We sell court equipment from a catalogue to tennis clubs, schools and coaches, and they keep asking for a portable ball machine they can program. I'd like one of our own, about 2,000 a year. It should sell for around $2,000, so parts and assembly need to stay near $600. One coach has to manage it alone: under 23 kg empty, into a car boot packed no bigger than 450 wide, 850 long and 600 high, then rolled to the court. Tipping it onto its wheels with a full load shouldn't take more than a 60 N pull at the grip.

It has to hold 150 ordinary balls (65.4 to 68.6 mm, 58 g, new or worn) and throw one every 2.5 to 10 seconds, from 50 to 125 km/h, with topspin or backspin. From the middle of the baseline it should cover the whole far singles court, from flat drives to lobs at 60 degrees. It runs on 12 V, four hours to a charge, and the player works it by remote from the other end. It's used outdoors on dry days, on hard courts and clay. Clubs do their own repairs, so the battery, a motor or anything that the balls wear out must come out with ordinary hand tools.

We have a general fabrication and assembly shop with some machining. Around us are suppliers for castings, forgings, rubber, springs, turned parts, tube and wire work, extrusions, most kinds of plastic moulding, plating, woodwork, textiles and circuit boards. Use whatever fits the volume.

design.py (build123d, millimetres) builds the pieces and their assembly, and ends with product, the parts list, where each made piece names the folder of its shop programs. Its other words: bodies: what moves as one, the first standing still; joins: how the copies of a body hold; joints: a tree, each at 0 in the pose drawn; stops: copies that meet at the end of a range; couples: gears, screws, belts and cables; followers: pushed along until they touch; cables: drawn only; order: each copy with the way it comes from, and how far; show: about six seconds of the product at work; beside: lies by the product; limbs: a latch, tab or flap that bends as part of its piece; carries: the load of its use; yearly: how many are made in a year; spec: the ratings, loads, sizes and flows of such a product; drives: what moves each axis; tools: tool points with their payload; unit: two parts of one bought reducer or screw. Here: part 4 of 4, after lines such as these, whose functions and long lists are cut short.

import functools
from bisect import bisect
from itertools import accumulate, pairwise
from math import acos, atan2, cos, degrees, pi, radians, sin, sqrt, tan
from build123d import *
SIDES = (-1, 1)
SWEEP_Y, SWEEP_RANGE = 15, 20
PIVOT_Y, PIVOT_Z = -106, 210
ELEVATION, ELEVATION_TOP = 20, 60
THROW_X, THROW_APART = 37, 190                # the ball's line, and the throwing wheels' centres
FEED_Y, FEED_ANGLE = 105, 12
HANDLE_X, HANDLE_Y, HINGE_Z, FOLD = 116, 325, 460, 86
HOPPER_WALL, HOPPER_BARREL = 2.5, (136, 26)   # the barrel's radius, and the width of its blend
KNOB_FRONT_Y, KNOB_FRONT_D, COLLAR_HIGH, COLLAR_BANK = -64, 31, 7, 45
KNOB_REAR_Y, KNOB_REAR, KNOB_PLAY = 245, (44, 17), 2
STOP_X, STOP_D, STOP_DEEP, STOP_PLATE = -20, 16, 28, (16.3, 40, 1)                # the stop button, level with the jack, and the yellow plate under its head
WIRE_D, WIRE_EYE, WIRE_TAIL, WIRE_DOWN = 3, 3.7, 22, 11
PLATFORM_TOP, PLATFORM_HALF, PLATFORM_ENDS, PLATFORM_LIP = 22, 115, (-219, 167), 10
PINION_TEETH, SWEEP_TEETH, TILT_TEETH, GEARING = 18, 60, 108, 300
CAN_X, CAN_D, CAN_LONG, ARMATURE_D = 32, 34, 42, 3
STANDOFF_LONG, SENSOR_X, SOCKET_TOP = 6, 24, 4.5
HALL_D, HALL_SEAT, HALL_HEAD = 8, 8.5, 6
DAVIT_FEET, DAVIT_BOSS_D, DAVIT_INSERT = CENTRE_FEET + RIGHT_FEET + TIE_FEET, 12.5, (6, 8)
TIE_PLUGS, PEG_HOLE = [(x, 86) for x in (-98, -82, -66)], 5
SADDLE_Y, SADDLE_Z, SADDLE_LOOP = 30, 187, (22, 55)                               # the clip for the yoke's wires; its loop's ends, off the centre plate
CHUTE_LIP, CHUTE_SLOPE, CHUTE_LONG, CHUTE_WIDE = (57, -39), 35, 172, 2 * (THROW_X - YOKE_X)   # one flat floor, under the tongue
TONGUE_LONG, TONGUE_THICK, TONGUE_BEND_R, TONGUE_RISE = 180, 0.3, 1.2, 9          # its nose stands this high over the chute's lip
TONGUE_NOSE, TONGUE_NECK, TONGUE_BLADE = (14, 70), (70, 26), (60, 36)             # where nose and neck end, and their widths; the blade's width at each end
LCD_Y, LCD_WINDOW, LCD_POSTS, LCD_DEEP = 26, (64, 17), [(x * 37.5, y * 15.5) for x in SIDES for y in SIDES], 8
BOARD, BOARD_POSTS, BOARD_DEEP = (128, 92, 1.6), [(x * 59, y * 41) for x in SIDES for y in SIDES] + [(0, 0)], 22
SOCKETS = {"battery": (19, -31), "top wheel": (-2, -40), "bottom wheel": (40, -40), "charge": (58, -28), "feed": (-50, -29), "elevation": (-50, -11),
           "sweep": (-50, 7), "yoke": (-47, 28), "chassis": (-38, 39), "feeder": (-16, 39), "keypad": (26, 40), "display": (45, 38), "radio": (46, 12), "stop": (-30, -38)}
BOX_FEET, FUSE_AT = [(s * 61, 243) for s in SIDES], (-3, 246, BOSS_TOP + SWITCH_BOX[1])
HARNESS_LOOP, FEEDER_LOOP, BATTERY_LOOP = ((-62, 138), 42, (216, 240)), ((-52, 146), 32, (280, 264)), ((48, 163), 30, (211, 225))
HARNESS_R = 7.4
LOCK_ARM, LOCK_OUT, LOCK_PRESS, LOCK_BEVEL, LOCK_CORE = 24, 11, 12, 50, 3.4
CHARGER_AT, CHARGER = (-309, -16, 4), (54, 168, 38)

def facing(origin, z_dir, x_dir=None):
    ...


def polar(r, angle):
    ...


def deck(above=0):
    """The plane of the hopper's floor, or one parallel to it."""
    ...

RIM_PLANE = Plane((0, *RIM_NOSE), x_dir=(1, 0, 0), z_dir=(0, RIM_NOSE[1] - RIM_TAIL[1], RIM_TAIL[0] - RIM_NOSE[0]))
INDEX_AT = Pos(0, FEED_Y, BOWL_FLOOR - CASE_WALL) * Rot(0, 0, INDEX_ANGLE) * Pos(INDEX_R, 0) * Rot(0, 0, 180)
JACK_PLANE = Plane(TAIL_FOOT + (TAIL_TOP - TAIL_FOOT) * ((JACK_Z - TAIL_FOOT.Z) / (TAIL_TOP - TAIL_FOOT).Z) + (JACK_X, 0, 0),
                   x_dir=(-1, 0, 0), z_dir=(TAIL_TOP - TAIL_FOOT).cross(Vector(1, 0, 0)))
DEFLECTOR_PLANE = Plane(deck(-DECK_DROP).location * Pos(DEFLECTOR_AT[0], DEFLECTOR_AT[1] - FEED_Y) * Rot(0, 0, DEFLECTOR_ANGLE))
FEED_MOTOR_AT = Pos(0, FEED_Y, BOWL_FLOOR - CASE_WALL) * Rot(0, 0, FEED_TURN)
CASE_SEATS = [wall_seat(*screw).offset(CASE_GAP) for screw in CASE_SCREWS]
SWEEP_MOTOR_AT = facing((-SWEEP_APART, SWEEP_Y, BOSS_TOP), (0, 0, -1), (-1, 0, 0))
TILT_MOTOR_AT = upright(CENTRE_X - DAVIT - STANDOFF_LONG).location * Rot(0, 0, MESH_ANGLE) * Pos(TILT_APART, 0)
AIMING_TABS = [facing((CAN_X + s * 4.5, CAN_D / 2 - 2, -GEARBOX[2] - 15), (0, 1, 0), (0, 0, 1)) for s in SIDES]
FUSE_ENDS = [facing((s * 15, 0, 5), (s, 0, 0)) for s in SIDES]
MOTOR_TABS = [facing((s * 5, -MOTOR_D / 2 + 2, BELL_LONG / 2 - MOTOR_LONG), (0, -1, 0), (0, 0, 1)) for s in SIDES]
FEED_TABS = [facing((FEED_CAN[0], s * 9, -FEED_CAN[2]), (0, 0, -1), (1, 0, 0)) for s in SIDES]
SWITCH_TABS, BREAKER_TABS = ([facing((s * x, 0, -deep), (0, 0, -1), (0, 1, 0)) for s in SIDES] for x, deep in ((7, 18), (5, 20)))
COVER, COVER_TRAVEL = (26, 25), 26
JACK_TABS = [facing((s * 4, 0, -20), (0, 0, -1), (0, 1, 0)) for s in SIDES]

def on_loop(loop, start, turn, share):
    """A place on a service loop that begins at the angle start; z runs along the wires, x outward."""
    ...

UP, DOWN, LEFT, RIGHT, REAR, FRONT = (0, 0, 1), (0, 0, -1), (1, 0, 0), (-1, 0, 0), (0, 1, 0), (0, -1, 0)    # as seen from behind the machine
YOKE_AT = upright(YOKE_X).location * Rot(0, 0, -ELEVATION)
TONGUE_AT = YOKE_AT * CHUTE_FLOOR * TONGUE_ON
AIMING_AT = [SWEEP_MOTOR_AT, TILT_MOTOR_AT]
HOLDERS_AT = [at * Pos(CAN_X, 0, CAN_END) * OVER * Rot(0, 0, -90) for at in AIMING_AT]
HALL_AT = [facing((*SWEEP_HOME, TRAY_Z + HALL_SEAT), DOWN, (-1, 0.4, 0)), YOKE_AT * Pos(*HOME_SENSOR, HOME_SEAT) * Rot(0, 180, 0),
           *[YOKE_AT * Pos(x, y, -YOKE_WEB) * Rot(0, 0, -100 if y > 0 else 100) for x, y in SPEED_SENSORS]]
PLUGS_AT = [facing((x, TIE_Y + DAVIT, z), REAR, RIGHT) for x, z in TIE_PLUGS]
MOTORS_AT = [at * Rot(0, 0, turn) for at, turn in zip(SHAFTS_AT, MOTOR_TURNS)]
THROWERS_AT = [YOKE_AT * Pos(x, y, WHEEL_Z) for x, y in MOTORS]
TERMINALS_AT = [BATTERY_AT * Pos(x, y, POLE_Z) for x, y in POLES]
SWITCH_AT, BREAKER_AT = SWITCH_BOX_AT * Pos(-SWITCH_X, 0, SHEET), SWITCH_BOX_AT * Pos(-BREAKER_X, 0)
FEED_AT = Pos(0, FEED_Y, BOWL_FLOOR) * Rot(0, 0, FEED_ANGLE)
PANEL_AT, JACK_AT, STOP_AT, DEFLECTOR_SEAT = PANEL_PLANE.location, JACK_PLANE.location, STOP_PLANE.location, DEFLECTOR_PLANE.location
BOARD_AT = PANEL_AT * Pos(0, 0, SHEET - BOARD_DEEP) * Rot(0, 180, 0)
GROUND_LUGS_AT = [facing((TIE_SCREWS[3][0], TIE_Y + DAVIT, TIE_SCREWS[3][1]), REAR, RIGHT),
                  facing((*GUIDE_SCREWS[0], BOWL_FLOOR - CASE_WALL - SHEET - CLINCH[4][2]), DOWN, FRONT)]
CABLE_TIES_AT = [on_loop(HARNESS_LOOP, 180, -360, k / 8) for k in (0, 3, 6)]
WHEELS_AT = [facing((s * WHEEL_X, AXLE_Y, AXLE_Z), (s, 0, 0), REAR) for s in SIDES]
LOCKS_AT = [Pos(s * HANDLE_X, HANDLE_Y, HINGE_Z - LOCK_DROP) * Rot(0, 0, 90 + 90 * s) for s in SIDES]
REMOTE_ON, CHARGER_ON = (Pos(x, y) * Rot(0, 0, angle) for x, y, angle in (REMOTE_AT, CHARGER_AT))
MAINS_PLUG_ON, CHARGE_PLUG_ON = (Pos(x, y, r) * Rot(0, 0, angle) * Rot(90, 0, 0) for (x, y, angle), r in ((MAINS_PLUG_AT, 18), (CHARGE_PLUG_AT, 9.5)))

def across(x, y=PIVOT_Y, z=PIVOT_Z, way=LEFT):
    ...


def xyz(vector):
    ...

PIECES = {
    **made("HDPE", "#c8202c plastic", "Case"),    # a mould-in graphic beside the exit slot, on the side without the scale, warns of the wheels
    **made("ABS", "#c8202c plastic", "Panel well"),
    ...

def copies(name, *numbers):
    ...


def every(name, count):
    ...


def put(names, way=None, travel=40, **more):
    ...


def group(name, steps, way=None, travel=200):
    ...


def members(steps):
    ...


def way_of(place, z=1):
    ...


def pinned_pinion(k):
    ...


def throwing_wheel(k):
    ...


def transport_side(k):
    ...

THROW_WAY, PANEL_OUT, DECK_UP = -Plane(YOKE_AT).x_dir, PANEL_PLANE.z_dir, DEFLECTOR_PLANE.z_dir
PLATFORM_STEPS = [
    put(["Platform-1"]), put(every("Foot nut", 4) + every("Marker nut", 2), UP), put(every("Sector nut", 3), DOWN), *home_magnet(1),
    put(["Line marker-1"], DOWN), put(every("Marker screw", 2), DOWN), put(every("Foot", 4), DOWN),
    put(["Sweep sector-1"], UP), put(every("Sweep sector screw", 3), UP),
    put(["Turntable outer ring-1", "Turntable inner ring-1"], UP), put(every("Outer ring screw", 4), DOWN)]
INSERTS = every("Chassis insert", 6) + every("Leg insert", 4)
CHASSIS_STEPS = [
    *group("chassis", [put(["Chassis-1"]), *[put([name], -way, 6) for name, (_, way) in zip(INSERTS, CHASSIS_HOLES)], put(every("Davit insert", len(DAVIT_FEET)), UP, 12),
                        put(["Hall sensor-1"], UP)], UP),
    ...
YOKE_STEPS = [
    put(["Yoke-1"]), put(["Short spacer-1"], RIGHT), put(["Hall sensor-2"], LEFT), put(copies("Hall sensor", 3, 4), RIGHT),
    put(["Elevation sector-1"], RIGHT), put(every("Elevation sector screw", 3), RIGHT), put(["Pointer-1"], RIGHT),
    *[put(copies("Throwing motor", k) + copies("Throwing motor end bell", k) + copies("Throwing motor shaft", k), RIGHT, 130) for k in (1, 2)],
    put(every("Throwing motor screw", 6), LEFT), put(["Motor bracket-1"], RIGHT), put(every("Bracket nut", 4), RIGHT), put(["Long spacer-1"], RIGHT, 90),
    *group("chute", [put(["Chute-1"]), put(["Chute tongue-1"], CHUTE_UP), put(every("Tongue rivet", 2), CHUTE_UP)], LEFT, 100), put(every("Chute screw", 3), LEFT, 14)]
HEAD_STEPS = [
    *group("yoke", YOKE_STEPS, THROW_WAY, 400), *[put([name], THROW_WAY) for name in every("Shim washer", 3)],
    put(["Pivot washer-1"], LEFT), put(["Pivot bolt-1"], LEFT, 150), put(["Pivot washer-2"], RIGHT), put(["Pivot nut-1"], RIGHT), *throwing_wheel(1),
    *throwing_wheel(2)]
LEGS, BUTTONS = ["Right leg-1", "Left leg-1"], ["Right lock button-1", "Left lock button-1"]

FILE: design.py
REAR_STEPS = [
    *group("switch box", [put(["Switch box-1"]), put(["Main switch-1", "Main switch rocker-1"], REAR), put(["Breaker-1"], FRONT), put(["Breaker nut-1"], REAR),
                           put(["Fuse holder-1"], UP)], UP),
    put(every("Switch box screw", 2), UP), put(["Axle-1"], LEFT, 400),
    *[step for k, s in enumerate(SIDES, 1) for step in (
        *group(f"leg {k}", [put([LEGS[k - 1]]), put([BUTTONS[k - 1]], UP, 100)], (s, 0, 0), 100),
        put(copies("Leg screw", 2 * k - 1, 2 * k), (s, 0, 0)), put(copies("Axle spacer", k), (s, 0, 0), 100))],
    put(["Battery-1"], UP, 100), put(["Battery strap-1"], in_place="tied"), put(every("Ring terminal", 2), UP), put(every("Terminal screw", 2), UP),
    put(every("Cable tie", len(CABLE_TIES_AT)), in_place="tied"), *transport_side(1), *transport_side(2)]
CASE_STEPS = [
    *group("case", [put(["Case-1"]), put(["Case insert-5"], -DECK_UP, 8),
                    {"group": "well", "steps": [put(["Panel well-1"]), put(every("Case insert", 4), -PANEL_OUT), put(every("Well insert", 4), -JACK_PLANE.z_dir, 4)]},
                    put(["@well"], path=[[0, -4, -8], [0, 0, -400]]), put(every("Well screw", 4), JACK_PLANE.z_dir), put(every("Jack insert", 2), -JACK_PLANE.z_dir, 8),
                    put(["Feed gearmotor-1", "Feed shaft-1"], DOWN, 400), put(every("Bowl screw", 4), UP),
                    *group("ball guide", [put(["Ball guide-1"]), put(every("Guide nut", 3), DOWN, 10)], DOWN, 400), put(copies("Bowl screw", 5, 6, 7), UP),
                    put(["Ground lug-2"], DOWN, 10), put(["Ground nut-1"], DOWN, 10),
                    put(["Index sensor-1"], DOWN, 10), put(["Feed pin-1"], Plane(FEED_AT).x_dir, 20),
                    *group("feed wheel", [put(["Feed wheel-1"]), put(every("Index magnet", 4), DOWN)], UP, 100), put(["Feed wheel screw-1"], UP, 100),
                    put(["Deflector washer-1"], DECK_UP), put(["Deflector-1"], DECK_UP, 60,
                        turn={"at": xyz(DEFLECTOR_PLANE.from_local_coords((WIRE_TAIL, WIRE_EYE))), "axis": xyz(DECK_UP), "angle": 15}),
                    put(["Deflector washer-2"], DECK_UP), put(["Deflector screw-1"], DECK_UP),
                    put(["Charging jack-1", "Jack cover-1"], JACK_PLANE.z_dir), put(every("Jack screw", 2), JACK_PLANE.z_dir),
                    put(["Stop plate-1"], JACK_PLANE.z_dir), put(["Stop button-1"], JACK_PLANE.z_dir), put(["Stop nut-1"], -JACK_PLANE.z_dir)], UP, 450),
    *[put(copies(name, k), seat.z_dir) for k, seat in enumerate(CASE_SEATS, 1) for name in ("Case washer", "Case screw")],
    *group("panel", [put(["Panel-1"]), put(every("Display standoff", 4) + every("Board standoff", 5), PANEL_OUT), put(["Keypad-1"], PANEL_OUT),
                     put(["Display-1"], -PANEL_OUT), put(every("Display screw", 4), -PANEL_OUT),
                     put(["Control board-1"], -PANEL_OUT), put(every("Board screw", 5), -PANEL_OUT),
                     put(["Radio receiver-1"], -PANEL_OUT)], PANEL_OUT, 80),
    put(["Antenna-1"], in_place="threaded"),      # it comes on the receiver, and is fed in ahead of the panel
    put(every("Panel screw", 4), PANEL_OUT)]
HANDLE_STEPS = [
    *group("bow", [put(["Handle bow-1"]), put(["Grip-1"], along="Handle bow-1")], UP),
    put(every("Left hinge half", 2), LEFT), put(every("Right hinge half", 2), RIGHT), put(every("Bow rivet", 4) + every("Hinge rivet", 2), LEFT)]
HOPPER_STEPS = group("hopper", [put(["Hopper-1"]), put(["Edge trim-1"], -RIM_PLANE.z_dir)], UP, 400)
LOOSE_STEPS = [put(["Remote-1", "Remote keypad-1"], UP), put(["Charger-1", "Charger face-1"], UP), put(["Mains plug-1", "Charge plug-1"], UP)]
ORDER = PLATFORM_STEPS + CHASSIS_STEPS + HEAD_STEPS + REAR_STEPS + HANDLE_STEPS + CASE_STEPS + HOPPER_STEPS + LOOSE_STEPS

# ---- Bodies and joints
AIMING, THROWING, TRANSPORT = ("sweep", "elevation"), ("top wheel", "bottom wheel"), ("right wheel", "left wheel")
MOVING = {
    "yoke": [name for name in members(YOKE_STEPS) if "spacer" not in name and "shaft" not in name],
    **{name: members(throwing_wheel(k)) + copies("Throwing motor shaft", k) for k, name in enumerate(THROWING, 1)},
    **{f"{name} pinion": members(pinned_pinion(k)) + copies("Aiming output shaft", k) for k, name in enumerate(AIMING, 1)},
    **{f"{name} armature": copies("Aiming armature", k) + copies("Timing disc", k) for k, name in enumerate(AIMING, 1)},
    "feed": ["Feed shaft-1", "Feed pin-1", "Feed wheel-1", "Feed wheel screw-1", *every("Index magnet", 4)],
    **{name: copies("Wheel hub", k) + copies("Tyre", k) for k, name in enumerate(TRANSPORT, 1)},
    "handle": members(HANDLE_STEPS), "hopper": members(HOPPER_STEPS), "rocker": ["Main switch rocker-1"], "jack cover": ["Jack cover-1"]}
CHASSIS = ["Turntable inner ring-1", *(name for name in members(CHASSIS_STEPS + HEAD_STEPS + REAR_STEPS + CASE_STEPS) if not any(name in body for body in MOVING.values()))]


def hinge(name, on, place, z=1, moves=None, **more):
    return {"name": name, "type": "hinge", "on": on, "moves": moves or name, "at": xyz(place.position), "axis": xyz(way_of(place, z)), **more}


def pressed(kind, *pairs):
    return [[a, b, kind] for names, others in pairs for a, b in zip(names, others * len(names) if len(others) == 1 else others)]


# The hopper turns over about the line on which its floor, upside down, meets both knobs' pedestals.
HOPPER_LINE = [deck((high - HOPPER_WALL) / 2 + 0.42).from_local_coords((0, y - FEED_Y)) for y, high in ((KNOB_FRONT_Y, COLLAR_HIGH), (KNOB_REAR_Y, 0))]
HOPPER_LIFT = 400
TONGUE_ROOT, TONGUE_LIFT = (TONGUE_NOSE[0] + TONGUE_NECK[0]) / 2, 40
JOINTS = [
    hinge("sweep", "platform", Pos(0, SWEEP_Y, PLATFORM_TOP), moves="chassis", range=[-SWEEP_RANGE, SWEEP_RANGE]),
    hinge("elevation", "chassis", YOKE_AT, -1, "yoke", range=[-ELEVATION, ELEVATION_TOP - ELEVATION]),
    *[hinge(name, "yoke", at, z) for name, at, z in zip(THROWING, THROWERS_AT, SIDES)],
    hinge("feed", "chassis", FEED_AT, -1),
    *[hinge(f"{name} pinion", "chassis", at, -1) for name, at in zip(AIMING, AIMING_AT)],
    *[hinge(f"{name} armature", "chassis", at * Pos(CAN_X, 0), -1) for name, at in zip(AIMING, AIMING_AT)],
    *[hinge(name, "chassis", at) for name, at in zip(TRANSPORT, WHEELS_AT)],
    hinge("fold", "chassis", across(0, HANDLE_Y, HINGE_Z), moves="handle", range=[0, FOLD], after={"right lock": LOCK_PRESS, "left lock": LOCK_PRESS},
          holds_by=[BUTTONS[0], "Left hinge half-1"]),
    hinge("rocker", "chassis", SWITCH_AT * Rot(90, 0, 0), range=[0, 18], holds_by=["Main switch rocker-1", "Main switch-1"]),
    {"name": "jack cover", "type": "slide", "on": "chassis", "moves": "jack cover", "at": xyz(JACK_PLANE.origin), "axis": xyz(JACK_PLANE.x_dir),
     "range": [0, COVER_TRAVEL]},
    # Nothing guides the hopper: two hands lift it off its knobs, turn it over and set it back on them
    {"name": "hopper", "type": "turn-slide", "on": "chassis", "moves": "hopper", "at": xyz(HOPPER_LINE[0]), "axis": xyz(UP),
     "about": xyz((HOPPER_LINE[1] - HOPPER_LINE[0]).normalized()),
     "range": {"slide": [0, HOPPER_LIFT], "turn": [0, 180]}, "after": {"hopper.slide": HOPPER_LIFT}, "comes_out": True, "lifts_off": True}]


# ---- Cables
def leaving(place, *reach):
    return [(place * Pos(0, 0, r)).position for r in reach]


def within(place, *points):
    return [(place * Pos(p)).position for p in points]


def socket(name, shift=(0, 0)):
    """The way into a plug of the board."""
    return leaving(BOARD_AT * Pos(*SOCKETS[name], BOARD[2]) * Pos(shift), 22, 0)


def cable(d, colour, **runs):
    """Through the points on each body in turn."""
    bodies, points = zip(*[(body, Vector(p)) for body, run in runs.items() for p in run])
    steps = [(b - a).normalized() for a, b in pairwise(points)]
    ways = [(a + b).normalized() for a, b in zip([steps[0], *steps], [*steps, steps[-1]])]
    return {"d": d, "finish": f"{colour} plastic", "through": [[body, xyz(p), xyz(way)] for body, p, way in zip(bodies, points, ways)]}


def lane(x):
    """From the pivot through the wire saddle."""
    return [(x, SADDLE_Y - 8, SADDLE_Z), (x, SADDLE_Y + 8, SADDLE_Z)]


def looped(loop, start, turn, r, angle):
    """Round a service loop, at this place in the bundle."""
    count = abs(turn) // 45
    return [(on_loop(loop, start, turn, k / count) * Pos(polar(r, angle))).position for k in range(count + 1)]


def harness(k):
    """Places 0 to 7 are the bundle's outer ring, 8 to 13 its inner ring, 14 its middle."""
    return looped(HARNESS_LOOP, 180, -360, *((HARNESS_R - 1.5, 45 * k) if k < 8 else (2.9 * (k < 14), 60 * k)))


def feeder(k):
    return looped(FEEDER_LOOP, 225, -405, 1.8, 90 * k)


def supply(k):
    return looped(BATTERY_LOOP, 45, -315, 2.4, 120 * k)


def lead(place, *reach):
    return within(place, *[(r, 0, -HALL_HEAD / 2) for r in reach])


def plug_end(k, end, *reach):
    return within(PLUGS_AT[k], *[(0, end * (12 + r), 3.5) for r in reach])


def from_lug(place):
    return within(place, (0, 12, 1.7), (0, 14, 1.9), (0, 20, 8), (0, 21, 20))


POLARITY = (("red", -1), ("black", 1))
CABLES = [
    cable(4, "red", chassis=[*within(TERMINALS_AT[0], (0, 18, 2.5), (0, 26, 2.5)), (-70, 225, 175), (-42, 222, 112), (-31, 221, 84),
                             *leaving(BREAKER_AT * BREAKER_TABS[1], 8)]),
    cable(4, "red", chassis=[*leaving(BREAKER_AT * BREAKER_TABS[0], 8, 11), (-2, 219, 69.5), *leaving(SWITCH_AT * SWITCH_TABS[1], 13, 8)]),
    cable(4, "red", chassis=[*leaving(SWITCH_AT * SWITCH_TABS[0], 8, 10), (30, 220, 88), (34, 221, 130), (42, 208, 190), *supply(0), *socket("battery", (0, 3.6))]),
    cable(4, "black", chassis=[*within(TERMINALS_AT[1], (0, 18, 2.5), (0, 21, 2.5)), (66, 210, 201), (56, 199, 208), *supply(1), *socket("battery", (0, -3.6))]),
    *[cable(3, colour, yoke=[*leaving(MOTORS_AT[0] * MOTOR_TABS[k], 8, 16), *within(YOKE_AT, (15, 8, -80 + 2 * s))],
            chassis=[*lane(-85 + 2 * s), *harness(k), (-82 + 2 * s, 182, 240), (-40, 198 + 2 * s, 228), *socket("top wheel", (2.5 * s, 0))])
      for k, (colour, s) in enumerate(POLARITY)],
    *[cable(3, colour, yoke=[*leaving(MOTORS_AT[1] * MOTOR_TABS[1 - k], 8, 16), *within(YOKE_AT, (14, -8, -73 + 2 * s))],
            chassis=[*lane(-77 + 2 * s), *harness(4 + k), (-76 + 2 * s, 178, 240), (-30, 192 + 2 * s, 234), (10, 194 + 2 * s, 232), *socket("bottom wheel", (2.5 * s, 0))])
      for k, (colour, s) in enumerate(POLARITY)],
    *[cable(2, colour, chassis=[*leaving(SWEEP_MOTOR_AT * AIMING_TABS[k], 8, 10), (-86 + 5 * s, 47, 92), (-90 + s, 62, 150), (-100 + s, 90, 205), *harness(8 + k),
                                *socket("sweep", (2 * s, 0))]) for k, (colour, s) in enumerate(POLARITY)],
    *[cable(2, colour, chassis=[*leaving(TILT_MOTOR_AT * AIMING_TABS[k], 8, 10), (-74 + 4 * s, 46, 176), *harness(10 + k), *socket("elevation", (2 * s, 0))])
      for k, (colour, s) in enumerate(POLARITY)],
    *[cable(2, colour, chassis=[*leaving(FEED_MOTOR_AT * FEED_TABS[k], 8, 12), *feeder(k), *socket("feed", (2 * s, 0))]) for k, (colour, s) in enumerate(POLARITY)],
    cable(2.5, "grey", yoke=[*lead(HALL_AT[2], 8, 14), *within(YOKE_AT, (34, 54, -9), (0, 48, -10), (-18, 42, -18), (-22, 36, -40), (-8, 24, -57), (14, 8, -61))],
          chassis=[*lane(-64), *harness(2), *socket("yoke", (7.5, 0))]),
    cable(2.5, "grey", yoke=[*lead(HALL_AT[3], 8, 14), *within(YOKE_AT, (34, -54, -9), (0, -48, -10), (-30, -40, -16), (-40, -33, -36), (-28, -30, -57),
                                                               (-4, -20, -62), (14, -8, -64))],
          chassis=[*lane(-67), *harness(3), *socket("yoke")]),
    cable(2.5, "grey", yoke=[*lead(HALL_AT[1], 8, 16), *within(YOKE_AT, (-24, -31, -19), (-36, -25, -40), (-26, -22, -60), (-4, -16, -65), (14, -6, -67))],
          chassis=[*lane(-70), *harness(6), *socket("yoke", (-7.5, 0))]),
    cable(2.5, "black", chassis=[*within(HOLDERS_AT[1], (SENSOR_X + 3, 0, 12), (SENSOR_X + 10, 0, 12)), (-110, 42, 176), (-102, 58, 150), *plug_end(0, 1, 15, 0)]),
    cable(2.5, "black", chassis=[*within(HOLDERS_AT[0], (SENSOR_X + 3, 0, 12), (SENSOR_X + 8, 0, 12)), *plug_end(1, 1, 8, 0)]),
    cable(2.5, "black", chassis=[*lead(HALL_AT[0], 8, 14), (-54, 78, 55), *plug_end(2, -1, 5, 0)]),
    *[cable(2.5, colour, chassis=[*plug_end(k, -1, 0, 4), (x, 72, 60), (x, 86, 74), (x, 88, 190), *harness(place), *socket("chassis", (shift, 0))])
      for k, (colour, x, place, shift) in enumerate((("#2a55b8", TIE_PLUGS[0][0], 7, -8.75), ("orange", TIE_PLUGS[1][0], 12, -1.25)))],
    cable(2.5, "yellow", chassis=[*plug_end(2, 1, 0, 20), (-84, 82, 185), *harness(13), *socket("chassis", (6.25, 0))]),
    cable(2.5, "grey", chassis=[*lead(INDEX_AT, 8, 14), (-56, 140, 325), (-54, 122, 292), *feeder(2), *socket("feeder", (-1.25, 0))]),
    cable(2.5, "red", chassis=[*leaving(JACK_AT * JACK_TABS[1], 8, 14), (46, 228, 135), *leaving(Pos(FUSE_AT) * FUSE_ENDS[1], 18, 5)]),
    cable(2.5, "red", chassis=[*leaving(Pos(FUSE_AT) * FUSE_ENDS[0], 5, 18), (-66, 236, 140), (-80, 214, 188), *within(TERMINALS_AT[0], (0, 23, 2.5), (0, 18, 2.5))]),
    cable(2.5, "black", chassis=[*leaving(JACK_AT * JACK_TABS[0], 8, 14), (56, 214, 182), *supply(2), *socket("charge")]),
    cable(2.5, "grey", chassis=[*leaving(STOP_AT, STOP_PLATE[2] - STOP_DEEP, STOP_PLATE[2] - STOP_DEEP - 6),     # its own loop stands upright behind the tail
                                *[(-2 - 26 * cos(k * pi / 4), 230 - 2 * k, 156 + 26 * sin(k * pi / 4)) for k in range(9)], (-29, 216, 205), *socket("stop")]),
    cable(1.6, "black", chassis=[*from_lug(GROUND_LUGS_AT[1]), (-46, 140, 310), (-52, 118, 288), *feeder(3), *socket("feeder", (3.75, 0))]),
    cable(1.6, "black", chassis=[*from_lug(GROUND_LUGS_AT[0]), (-56, 88, 130), (-86, 90, 195), *harness(14), *socket("chassis", (11.25, 0))]),
    cable(1, "grey", chassis=[*within(BOARD_AT, (45, LCD_Y + 6, -7), (48, LCD_Y + 6, -7), (51, LCD_Y + 12, -7), (47, 48, -5), (45, 50, 0), (45, 46, 4), (45, 39, 2.4))]),
    cable(0.5, "grey", chassis=within(BOARD_AT, (26, 48.5, -BOARD_DEEP), (26, 48.5, 0), (26, 45, 3.4), (26, 41, 2))),
    cable(6, "black", platform=[*leaving(facing(within(CHARGER_ON, (0, -CHARGER[1] / 2, 14))[0], FRONT), 12, 20), (-302, -165, 3), (-280, -200, 3),
                                (-239, -225, 3), (-214, -195, 3),
                                (-220, -140, 3), (-256, -60, 9), (-270, 4, 3), (-282, 101, 3), (-333, 149, 3), (-353, 220, 3), (-334, 294, 3), (-272, 330, 3),
                                (-227, 305, 3),
                                (-227, 218, 3), (-253, 129, 3), (-262, 38, 9), (-268, -46, 15), *leaving(MAINS_PLUG_ON, -20, 0)]),
    cable(4, "black", platform=[*leaving(facing(within(CHARGER_ON, (0, CHARGER[1] / 2, 14))[0], REAR), 12, 20), (-290, 130, 8), (-276, 172, 2), (-251, 220, 2),
                                (-227, 178, 8), (-237, 102, 2),
                                (-252, 22, 2), (-262, -60, 18), *leaving(CHARGE_PLUG_ON, -16, 0)])]

product = {
    "name": "Tennis ball machine",
    "yearly": 2000,
    "pieces": PIECES,
    "bodies": {"platform": [], "chassis": CHASSIS, **MOVING},
    "joins": [
        *pressed("press", (every("Foot nut", 4) + every("Marker nut", 2) + every("Sector nut", 3) + ["Home nut-1"], ["Platform-1"]),
                 (every("Elevation motor nut", 4) + copies("Tie nut", 3, 4) + ["Home nut-2"], ["Centre plate-1"]), (copies("Tie nut", 1, 2), ["Right plate-1"]),
                 (every("Guide nut", 3), ["Ball guide-1"]), (every("Display standoff", 4) + every("Board standoff", 5), ["Panel-1"]),
                 (INSERTS + every("Davit insert", len(DAVIT_FEET)), ["Chassis-1"]), (every("Case insert", 5), ["Panel well-1"] * 4 + ["Case-1"]),
                 (every("Well insert", 4), ["Panel well-1"]), (every("Jack insert", 2), ["Case-1"]),
                 (every("Spring pin", 2), every("Aiming output shaft", 2)), (["Feed pin-1"], ["Feed shaft-1"]),
                 (every("Timing disc", 2), every("Aiming armature", 2)),
                 (every("Sensor holder", 2), every("Aiming gearmotor", 2)),  # the hose clamp draws its slit skirt shut on the motor
                 (["Grip-1"], ["Handle bow-1"])),
        *pressed("glue", (every("Home magnet", 2), every("Home screw", 2)), (every("Wheel magnet", 4), copies("Throwing hub", 1, 1, 2, 2)),
                 (every("Index magnet", 4), ["Feed wheel-1"]), (["Keypad-1"], ["Panel-1"])),
        *pressed("clamp", (every("Hose clamp", 2), every("Sensor holder", 2)), (["Edge trim-1"], ["Hopper-1"])),
        *pressed("snap", (BUTTONS, LEGS), (["Main switch-1"], ["Switch box-1"]), (every("Sensor plug", 3), ["Davit tie-1"]),
                 (every("Hall sensor", 4), ["Chassis-1"] + ["Yoke-1"] * 3), (every("Position sensor", 2), every("Sensor holder", 2)), (["Pointer-1"], ["Yoke-1"]),
                 (["Fuse holder-1"], ["Switch box-1"]), (["Wire saddle-1"], ["Centre plate-1"]), (["Index sensor-1"], ["Case-1"])),
        *pressed("overmould", (every("Tread", 2), every("Throwing hub", 2)), (every("Tyre", 2), every("Wheel hub", 2))),
        ["Radio receiver-1", "Control board-1", "solder"],                   # it plugs into a socket that is soldered to the board
        ["Antenna-1", "Radio receiver-1", "solder"], *[["Battery strap-1", name, "tie"] for name in ("Battery-1", "Chassis-1", "Axle-1")]],
    "joints": JOINTS,

    "limbs": [{"name": name, "of": button, "box": [[0, -8, -LOCK_ARM], [LOCK_OUT + 1, 8, 7]], "at": xyz((at * Pos(4.7, 0, -LOCK_ARM)).position),
               "axis": xyz(-Plane(at).y_dir),
               "range": [0, LOCK_PRESS]} for name, button, at in zip(("right lock", "left lock"), BUTTONS, LOCKS_AT)]
             + [{"name": "tongue", "of": "Chute tongue-1", "box": [[TONGUE_ROOT, -CHUTE_WIDE / 2, -1], [TONGUE_LONG + 1, CHUTE_WIDE / 2, 1]],
                 "at": xyz((TONGUE_AT * Pos(TONGUE_ROOT, 0)).position), "axis": xyz(LEFT), "range": [0, TONGUE_LIFT]}],
    "followers": [{"joint": "tongue", "between": ["tongue", "Chassis-1"], "toward": -1}],
    "stops": [{"joint": "fold", "at": at, "between": ["Left hinge half-1", LEGS[0]]} for at in (0, FOLD)],
    "couples": [
        {"follows": "sweep pinion", "drive": "sweep", "ratio": SWEEP_TEETH / PINION_TEETH, "between": ["Pinion-1", "Sweep sector-1"]},
        {"follows": "elevation pinion", "drive": "elevation", "ratio": -TILT_TEETH / PINION_TEETH, "between": ["Pinion-2", "Elevation sector-1"]},
        *[{"follows": f"{name} armature", "drive": f"{name} pinion", "ratio": GEARING,
           "between": copies("Aiming armature", k) + copies("Aiming output shaft", k), "unit": True}
          for k, name in enumerate(AIMING, 1)]],
    "drives": [
        {"joint": "sweep", "by": ["Aiming gearmotor-1", "Aiming output shaft-1"], "rated": 3.6, "peak": 7, "speed": 36},
        {"joint": "elevation", "by": ["Aiming gearmotor-2", "Aiming output shaft-2"], "rated": 6.5, "peak": 13, "speed": 20},
        *[{"joint": name, "by": copies("Throwing motor", k) + copies("Throwing motor shaft", k), "rated": 0.2, "peak": 0.25, "speed": 32400}
          for k, name in enumerate(THROWING, 1)],
        {"joint": "feed", "by": ["Feed gearmotor-1", "Feed shaft-1"], "rated": 3, "peak": 5, "speed": 48}],
    "tools": [{"on": "Yoke-1", "at": [THROW_X, PIVOT_Y, PIVOT_Z], "payload_kg": 0.058}],
    # Main rail: the 12 V 18 Ah battery, through the 30 A breaker and the 40 A main switch, which cuts every drive (4 mm2, J1); 36 A with every drive at its peak.
    # Top and bottom wheel: 12 A each, half bridges Q1 to Q4 with drivers U6 and U7, which also brake; the controller reads each one's shunt and holds
    # it to 15 A (2.5 mm2, J2 and J3). The drivers' enable is pulled low, so the wheels stay off until the controller runs.
    # The half bridges drive one way, so the bottom motor's leads are crossed at its tabs: the wheels turn against each other.
    # Small rail: through the 5 A resettable fuse F1. Elevation, sweep and feed: bridges U3, U4 and U5, limited to 2, 2 and 1.5 A (0.75 mm2, J14, J5 and J15).
    # 5 V, 0.2 A, from the small rail: wheel speeds and elevation home J7; both position sensors and sweep home J8; feed index J9; display J13, keypad J16, radio J4.
    # Stop button: a normally closed contact on J10. While it is open, or unplugged, gates on the board hold U3, U4 and U5 off and both wheels' half bridges
    # low, which shorts their motors and brakes them, whatever the controller does. After its release the controller waits for the play key.
    # No two plugs are alike. Drain wires from the davit (J8) and the ball guide (J9) reach minus through 1 megohm each.
    # The charging jack's plus goes through a 7.5 A fuse to the battery, and its minus to J6. No holding brakes, no fan.
    "cables": CABLES,
    "order": ORDER,
    "show": [{"move": {"hopper.slide": HOPPER_LIFT}, "seconds": 0.7}, {"move": {"hopper.turn": 180}, "seconds": 0.8}, {"move": {"hopper.slide": 0}, "seconds": 0.7},
             *[{"move": {"sweep": sweep, "elevation": elevation, "feed": 90 * k, "top wheel": 1440 * k, "bottom wheel": 1080 * k}, "seconds": 1.4}
               for k, (sweep, elevation) in enumerate(((-SWEEP_RANGE, -15), (SWEEP_RANGE, 35), (0, 0)), 1)]],
    "carries": [{"on": ["Case-1"], "newtons": 85}],
    "beside": members(LOOSE_STEPS),
    "spec": {"grams": 20100, "volts": 12, "run_hours": 4,
             "loads": [{"on": "Grip-1", "newtons": 60, "way": xyz(REAR)},         # the pull that tips it, with a full hopper, onto its wheels
                       {"on": "Yoke-1", "newtons": 300, "way": xyz(-THROW_WAY), "at": [THROW_X, PIVOT_Y, PIVOT_Z]}]},   # the recoil of a ball at full speed
}
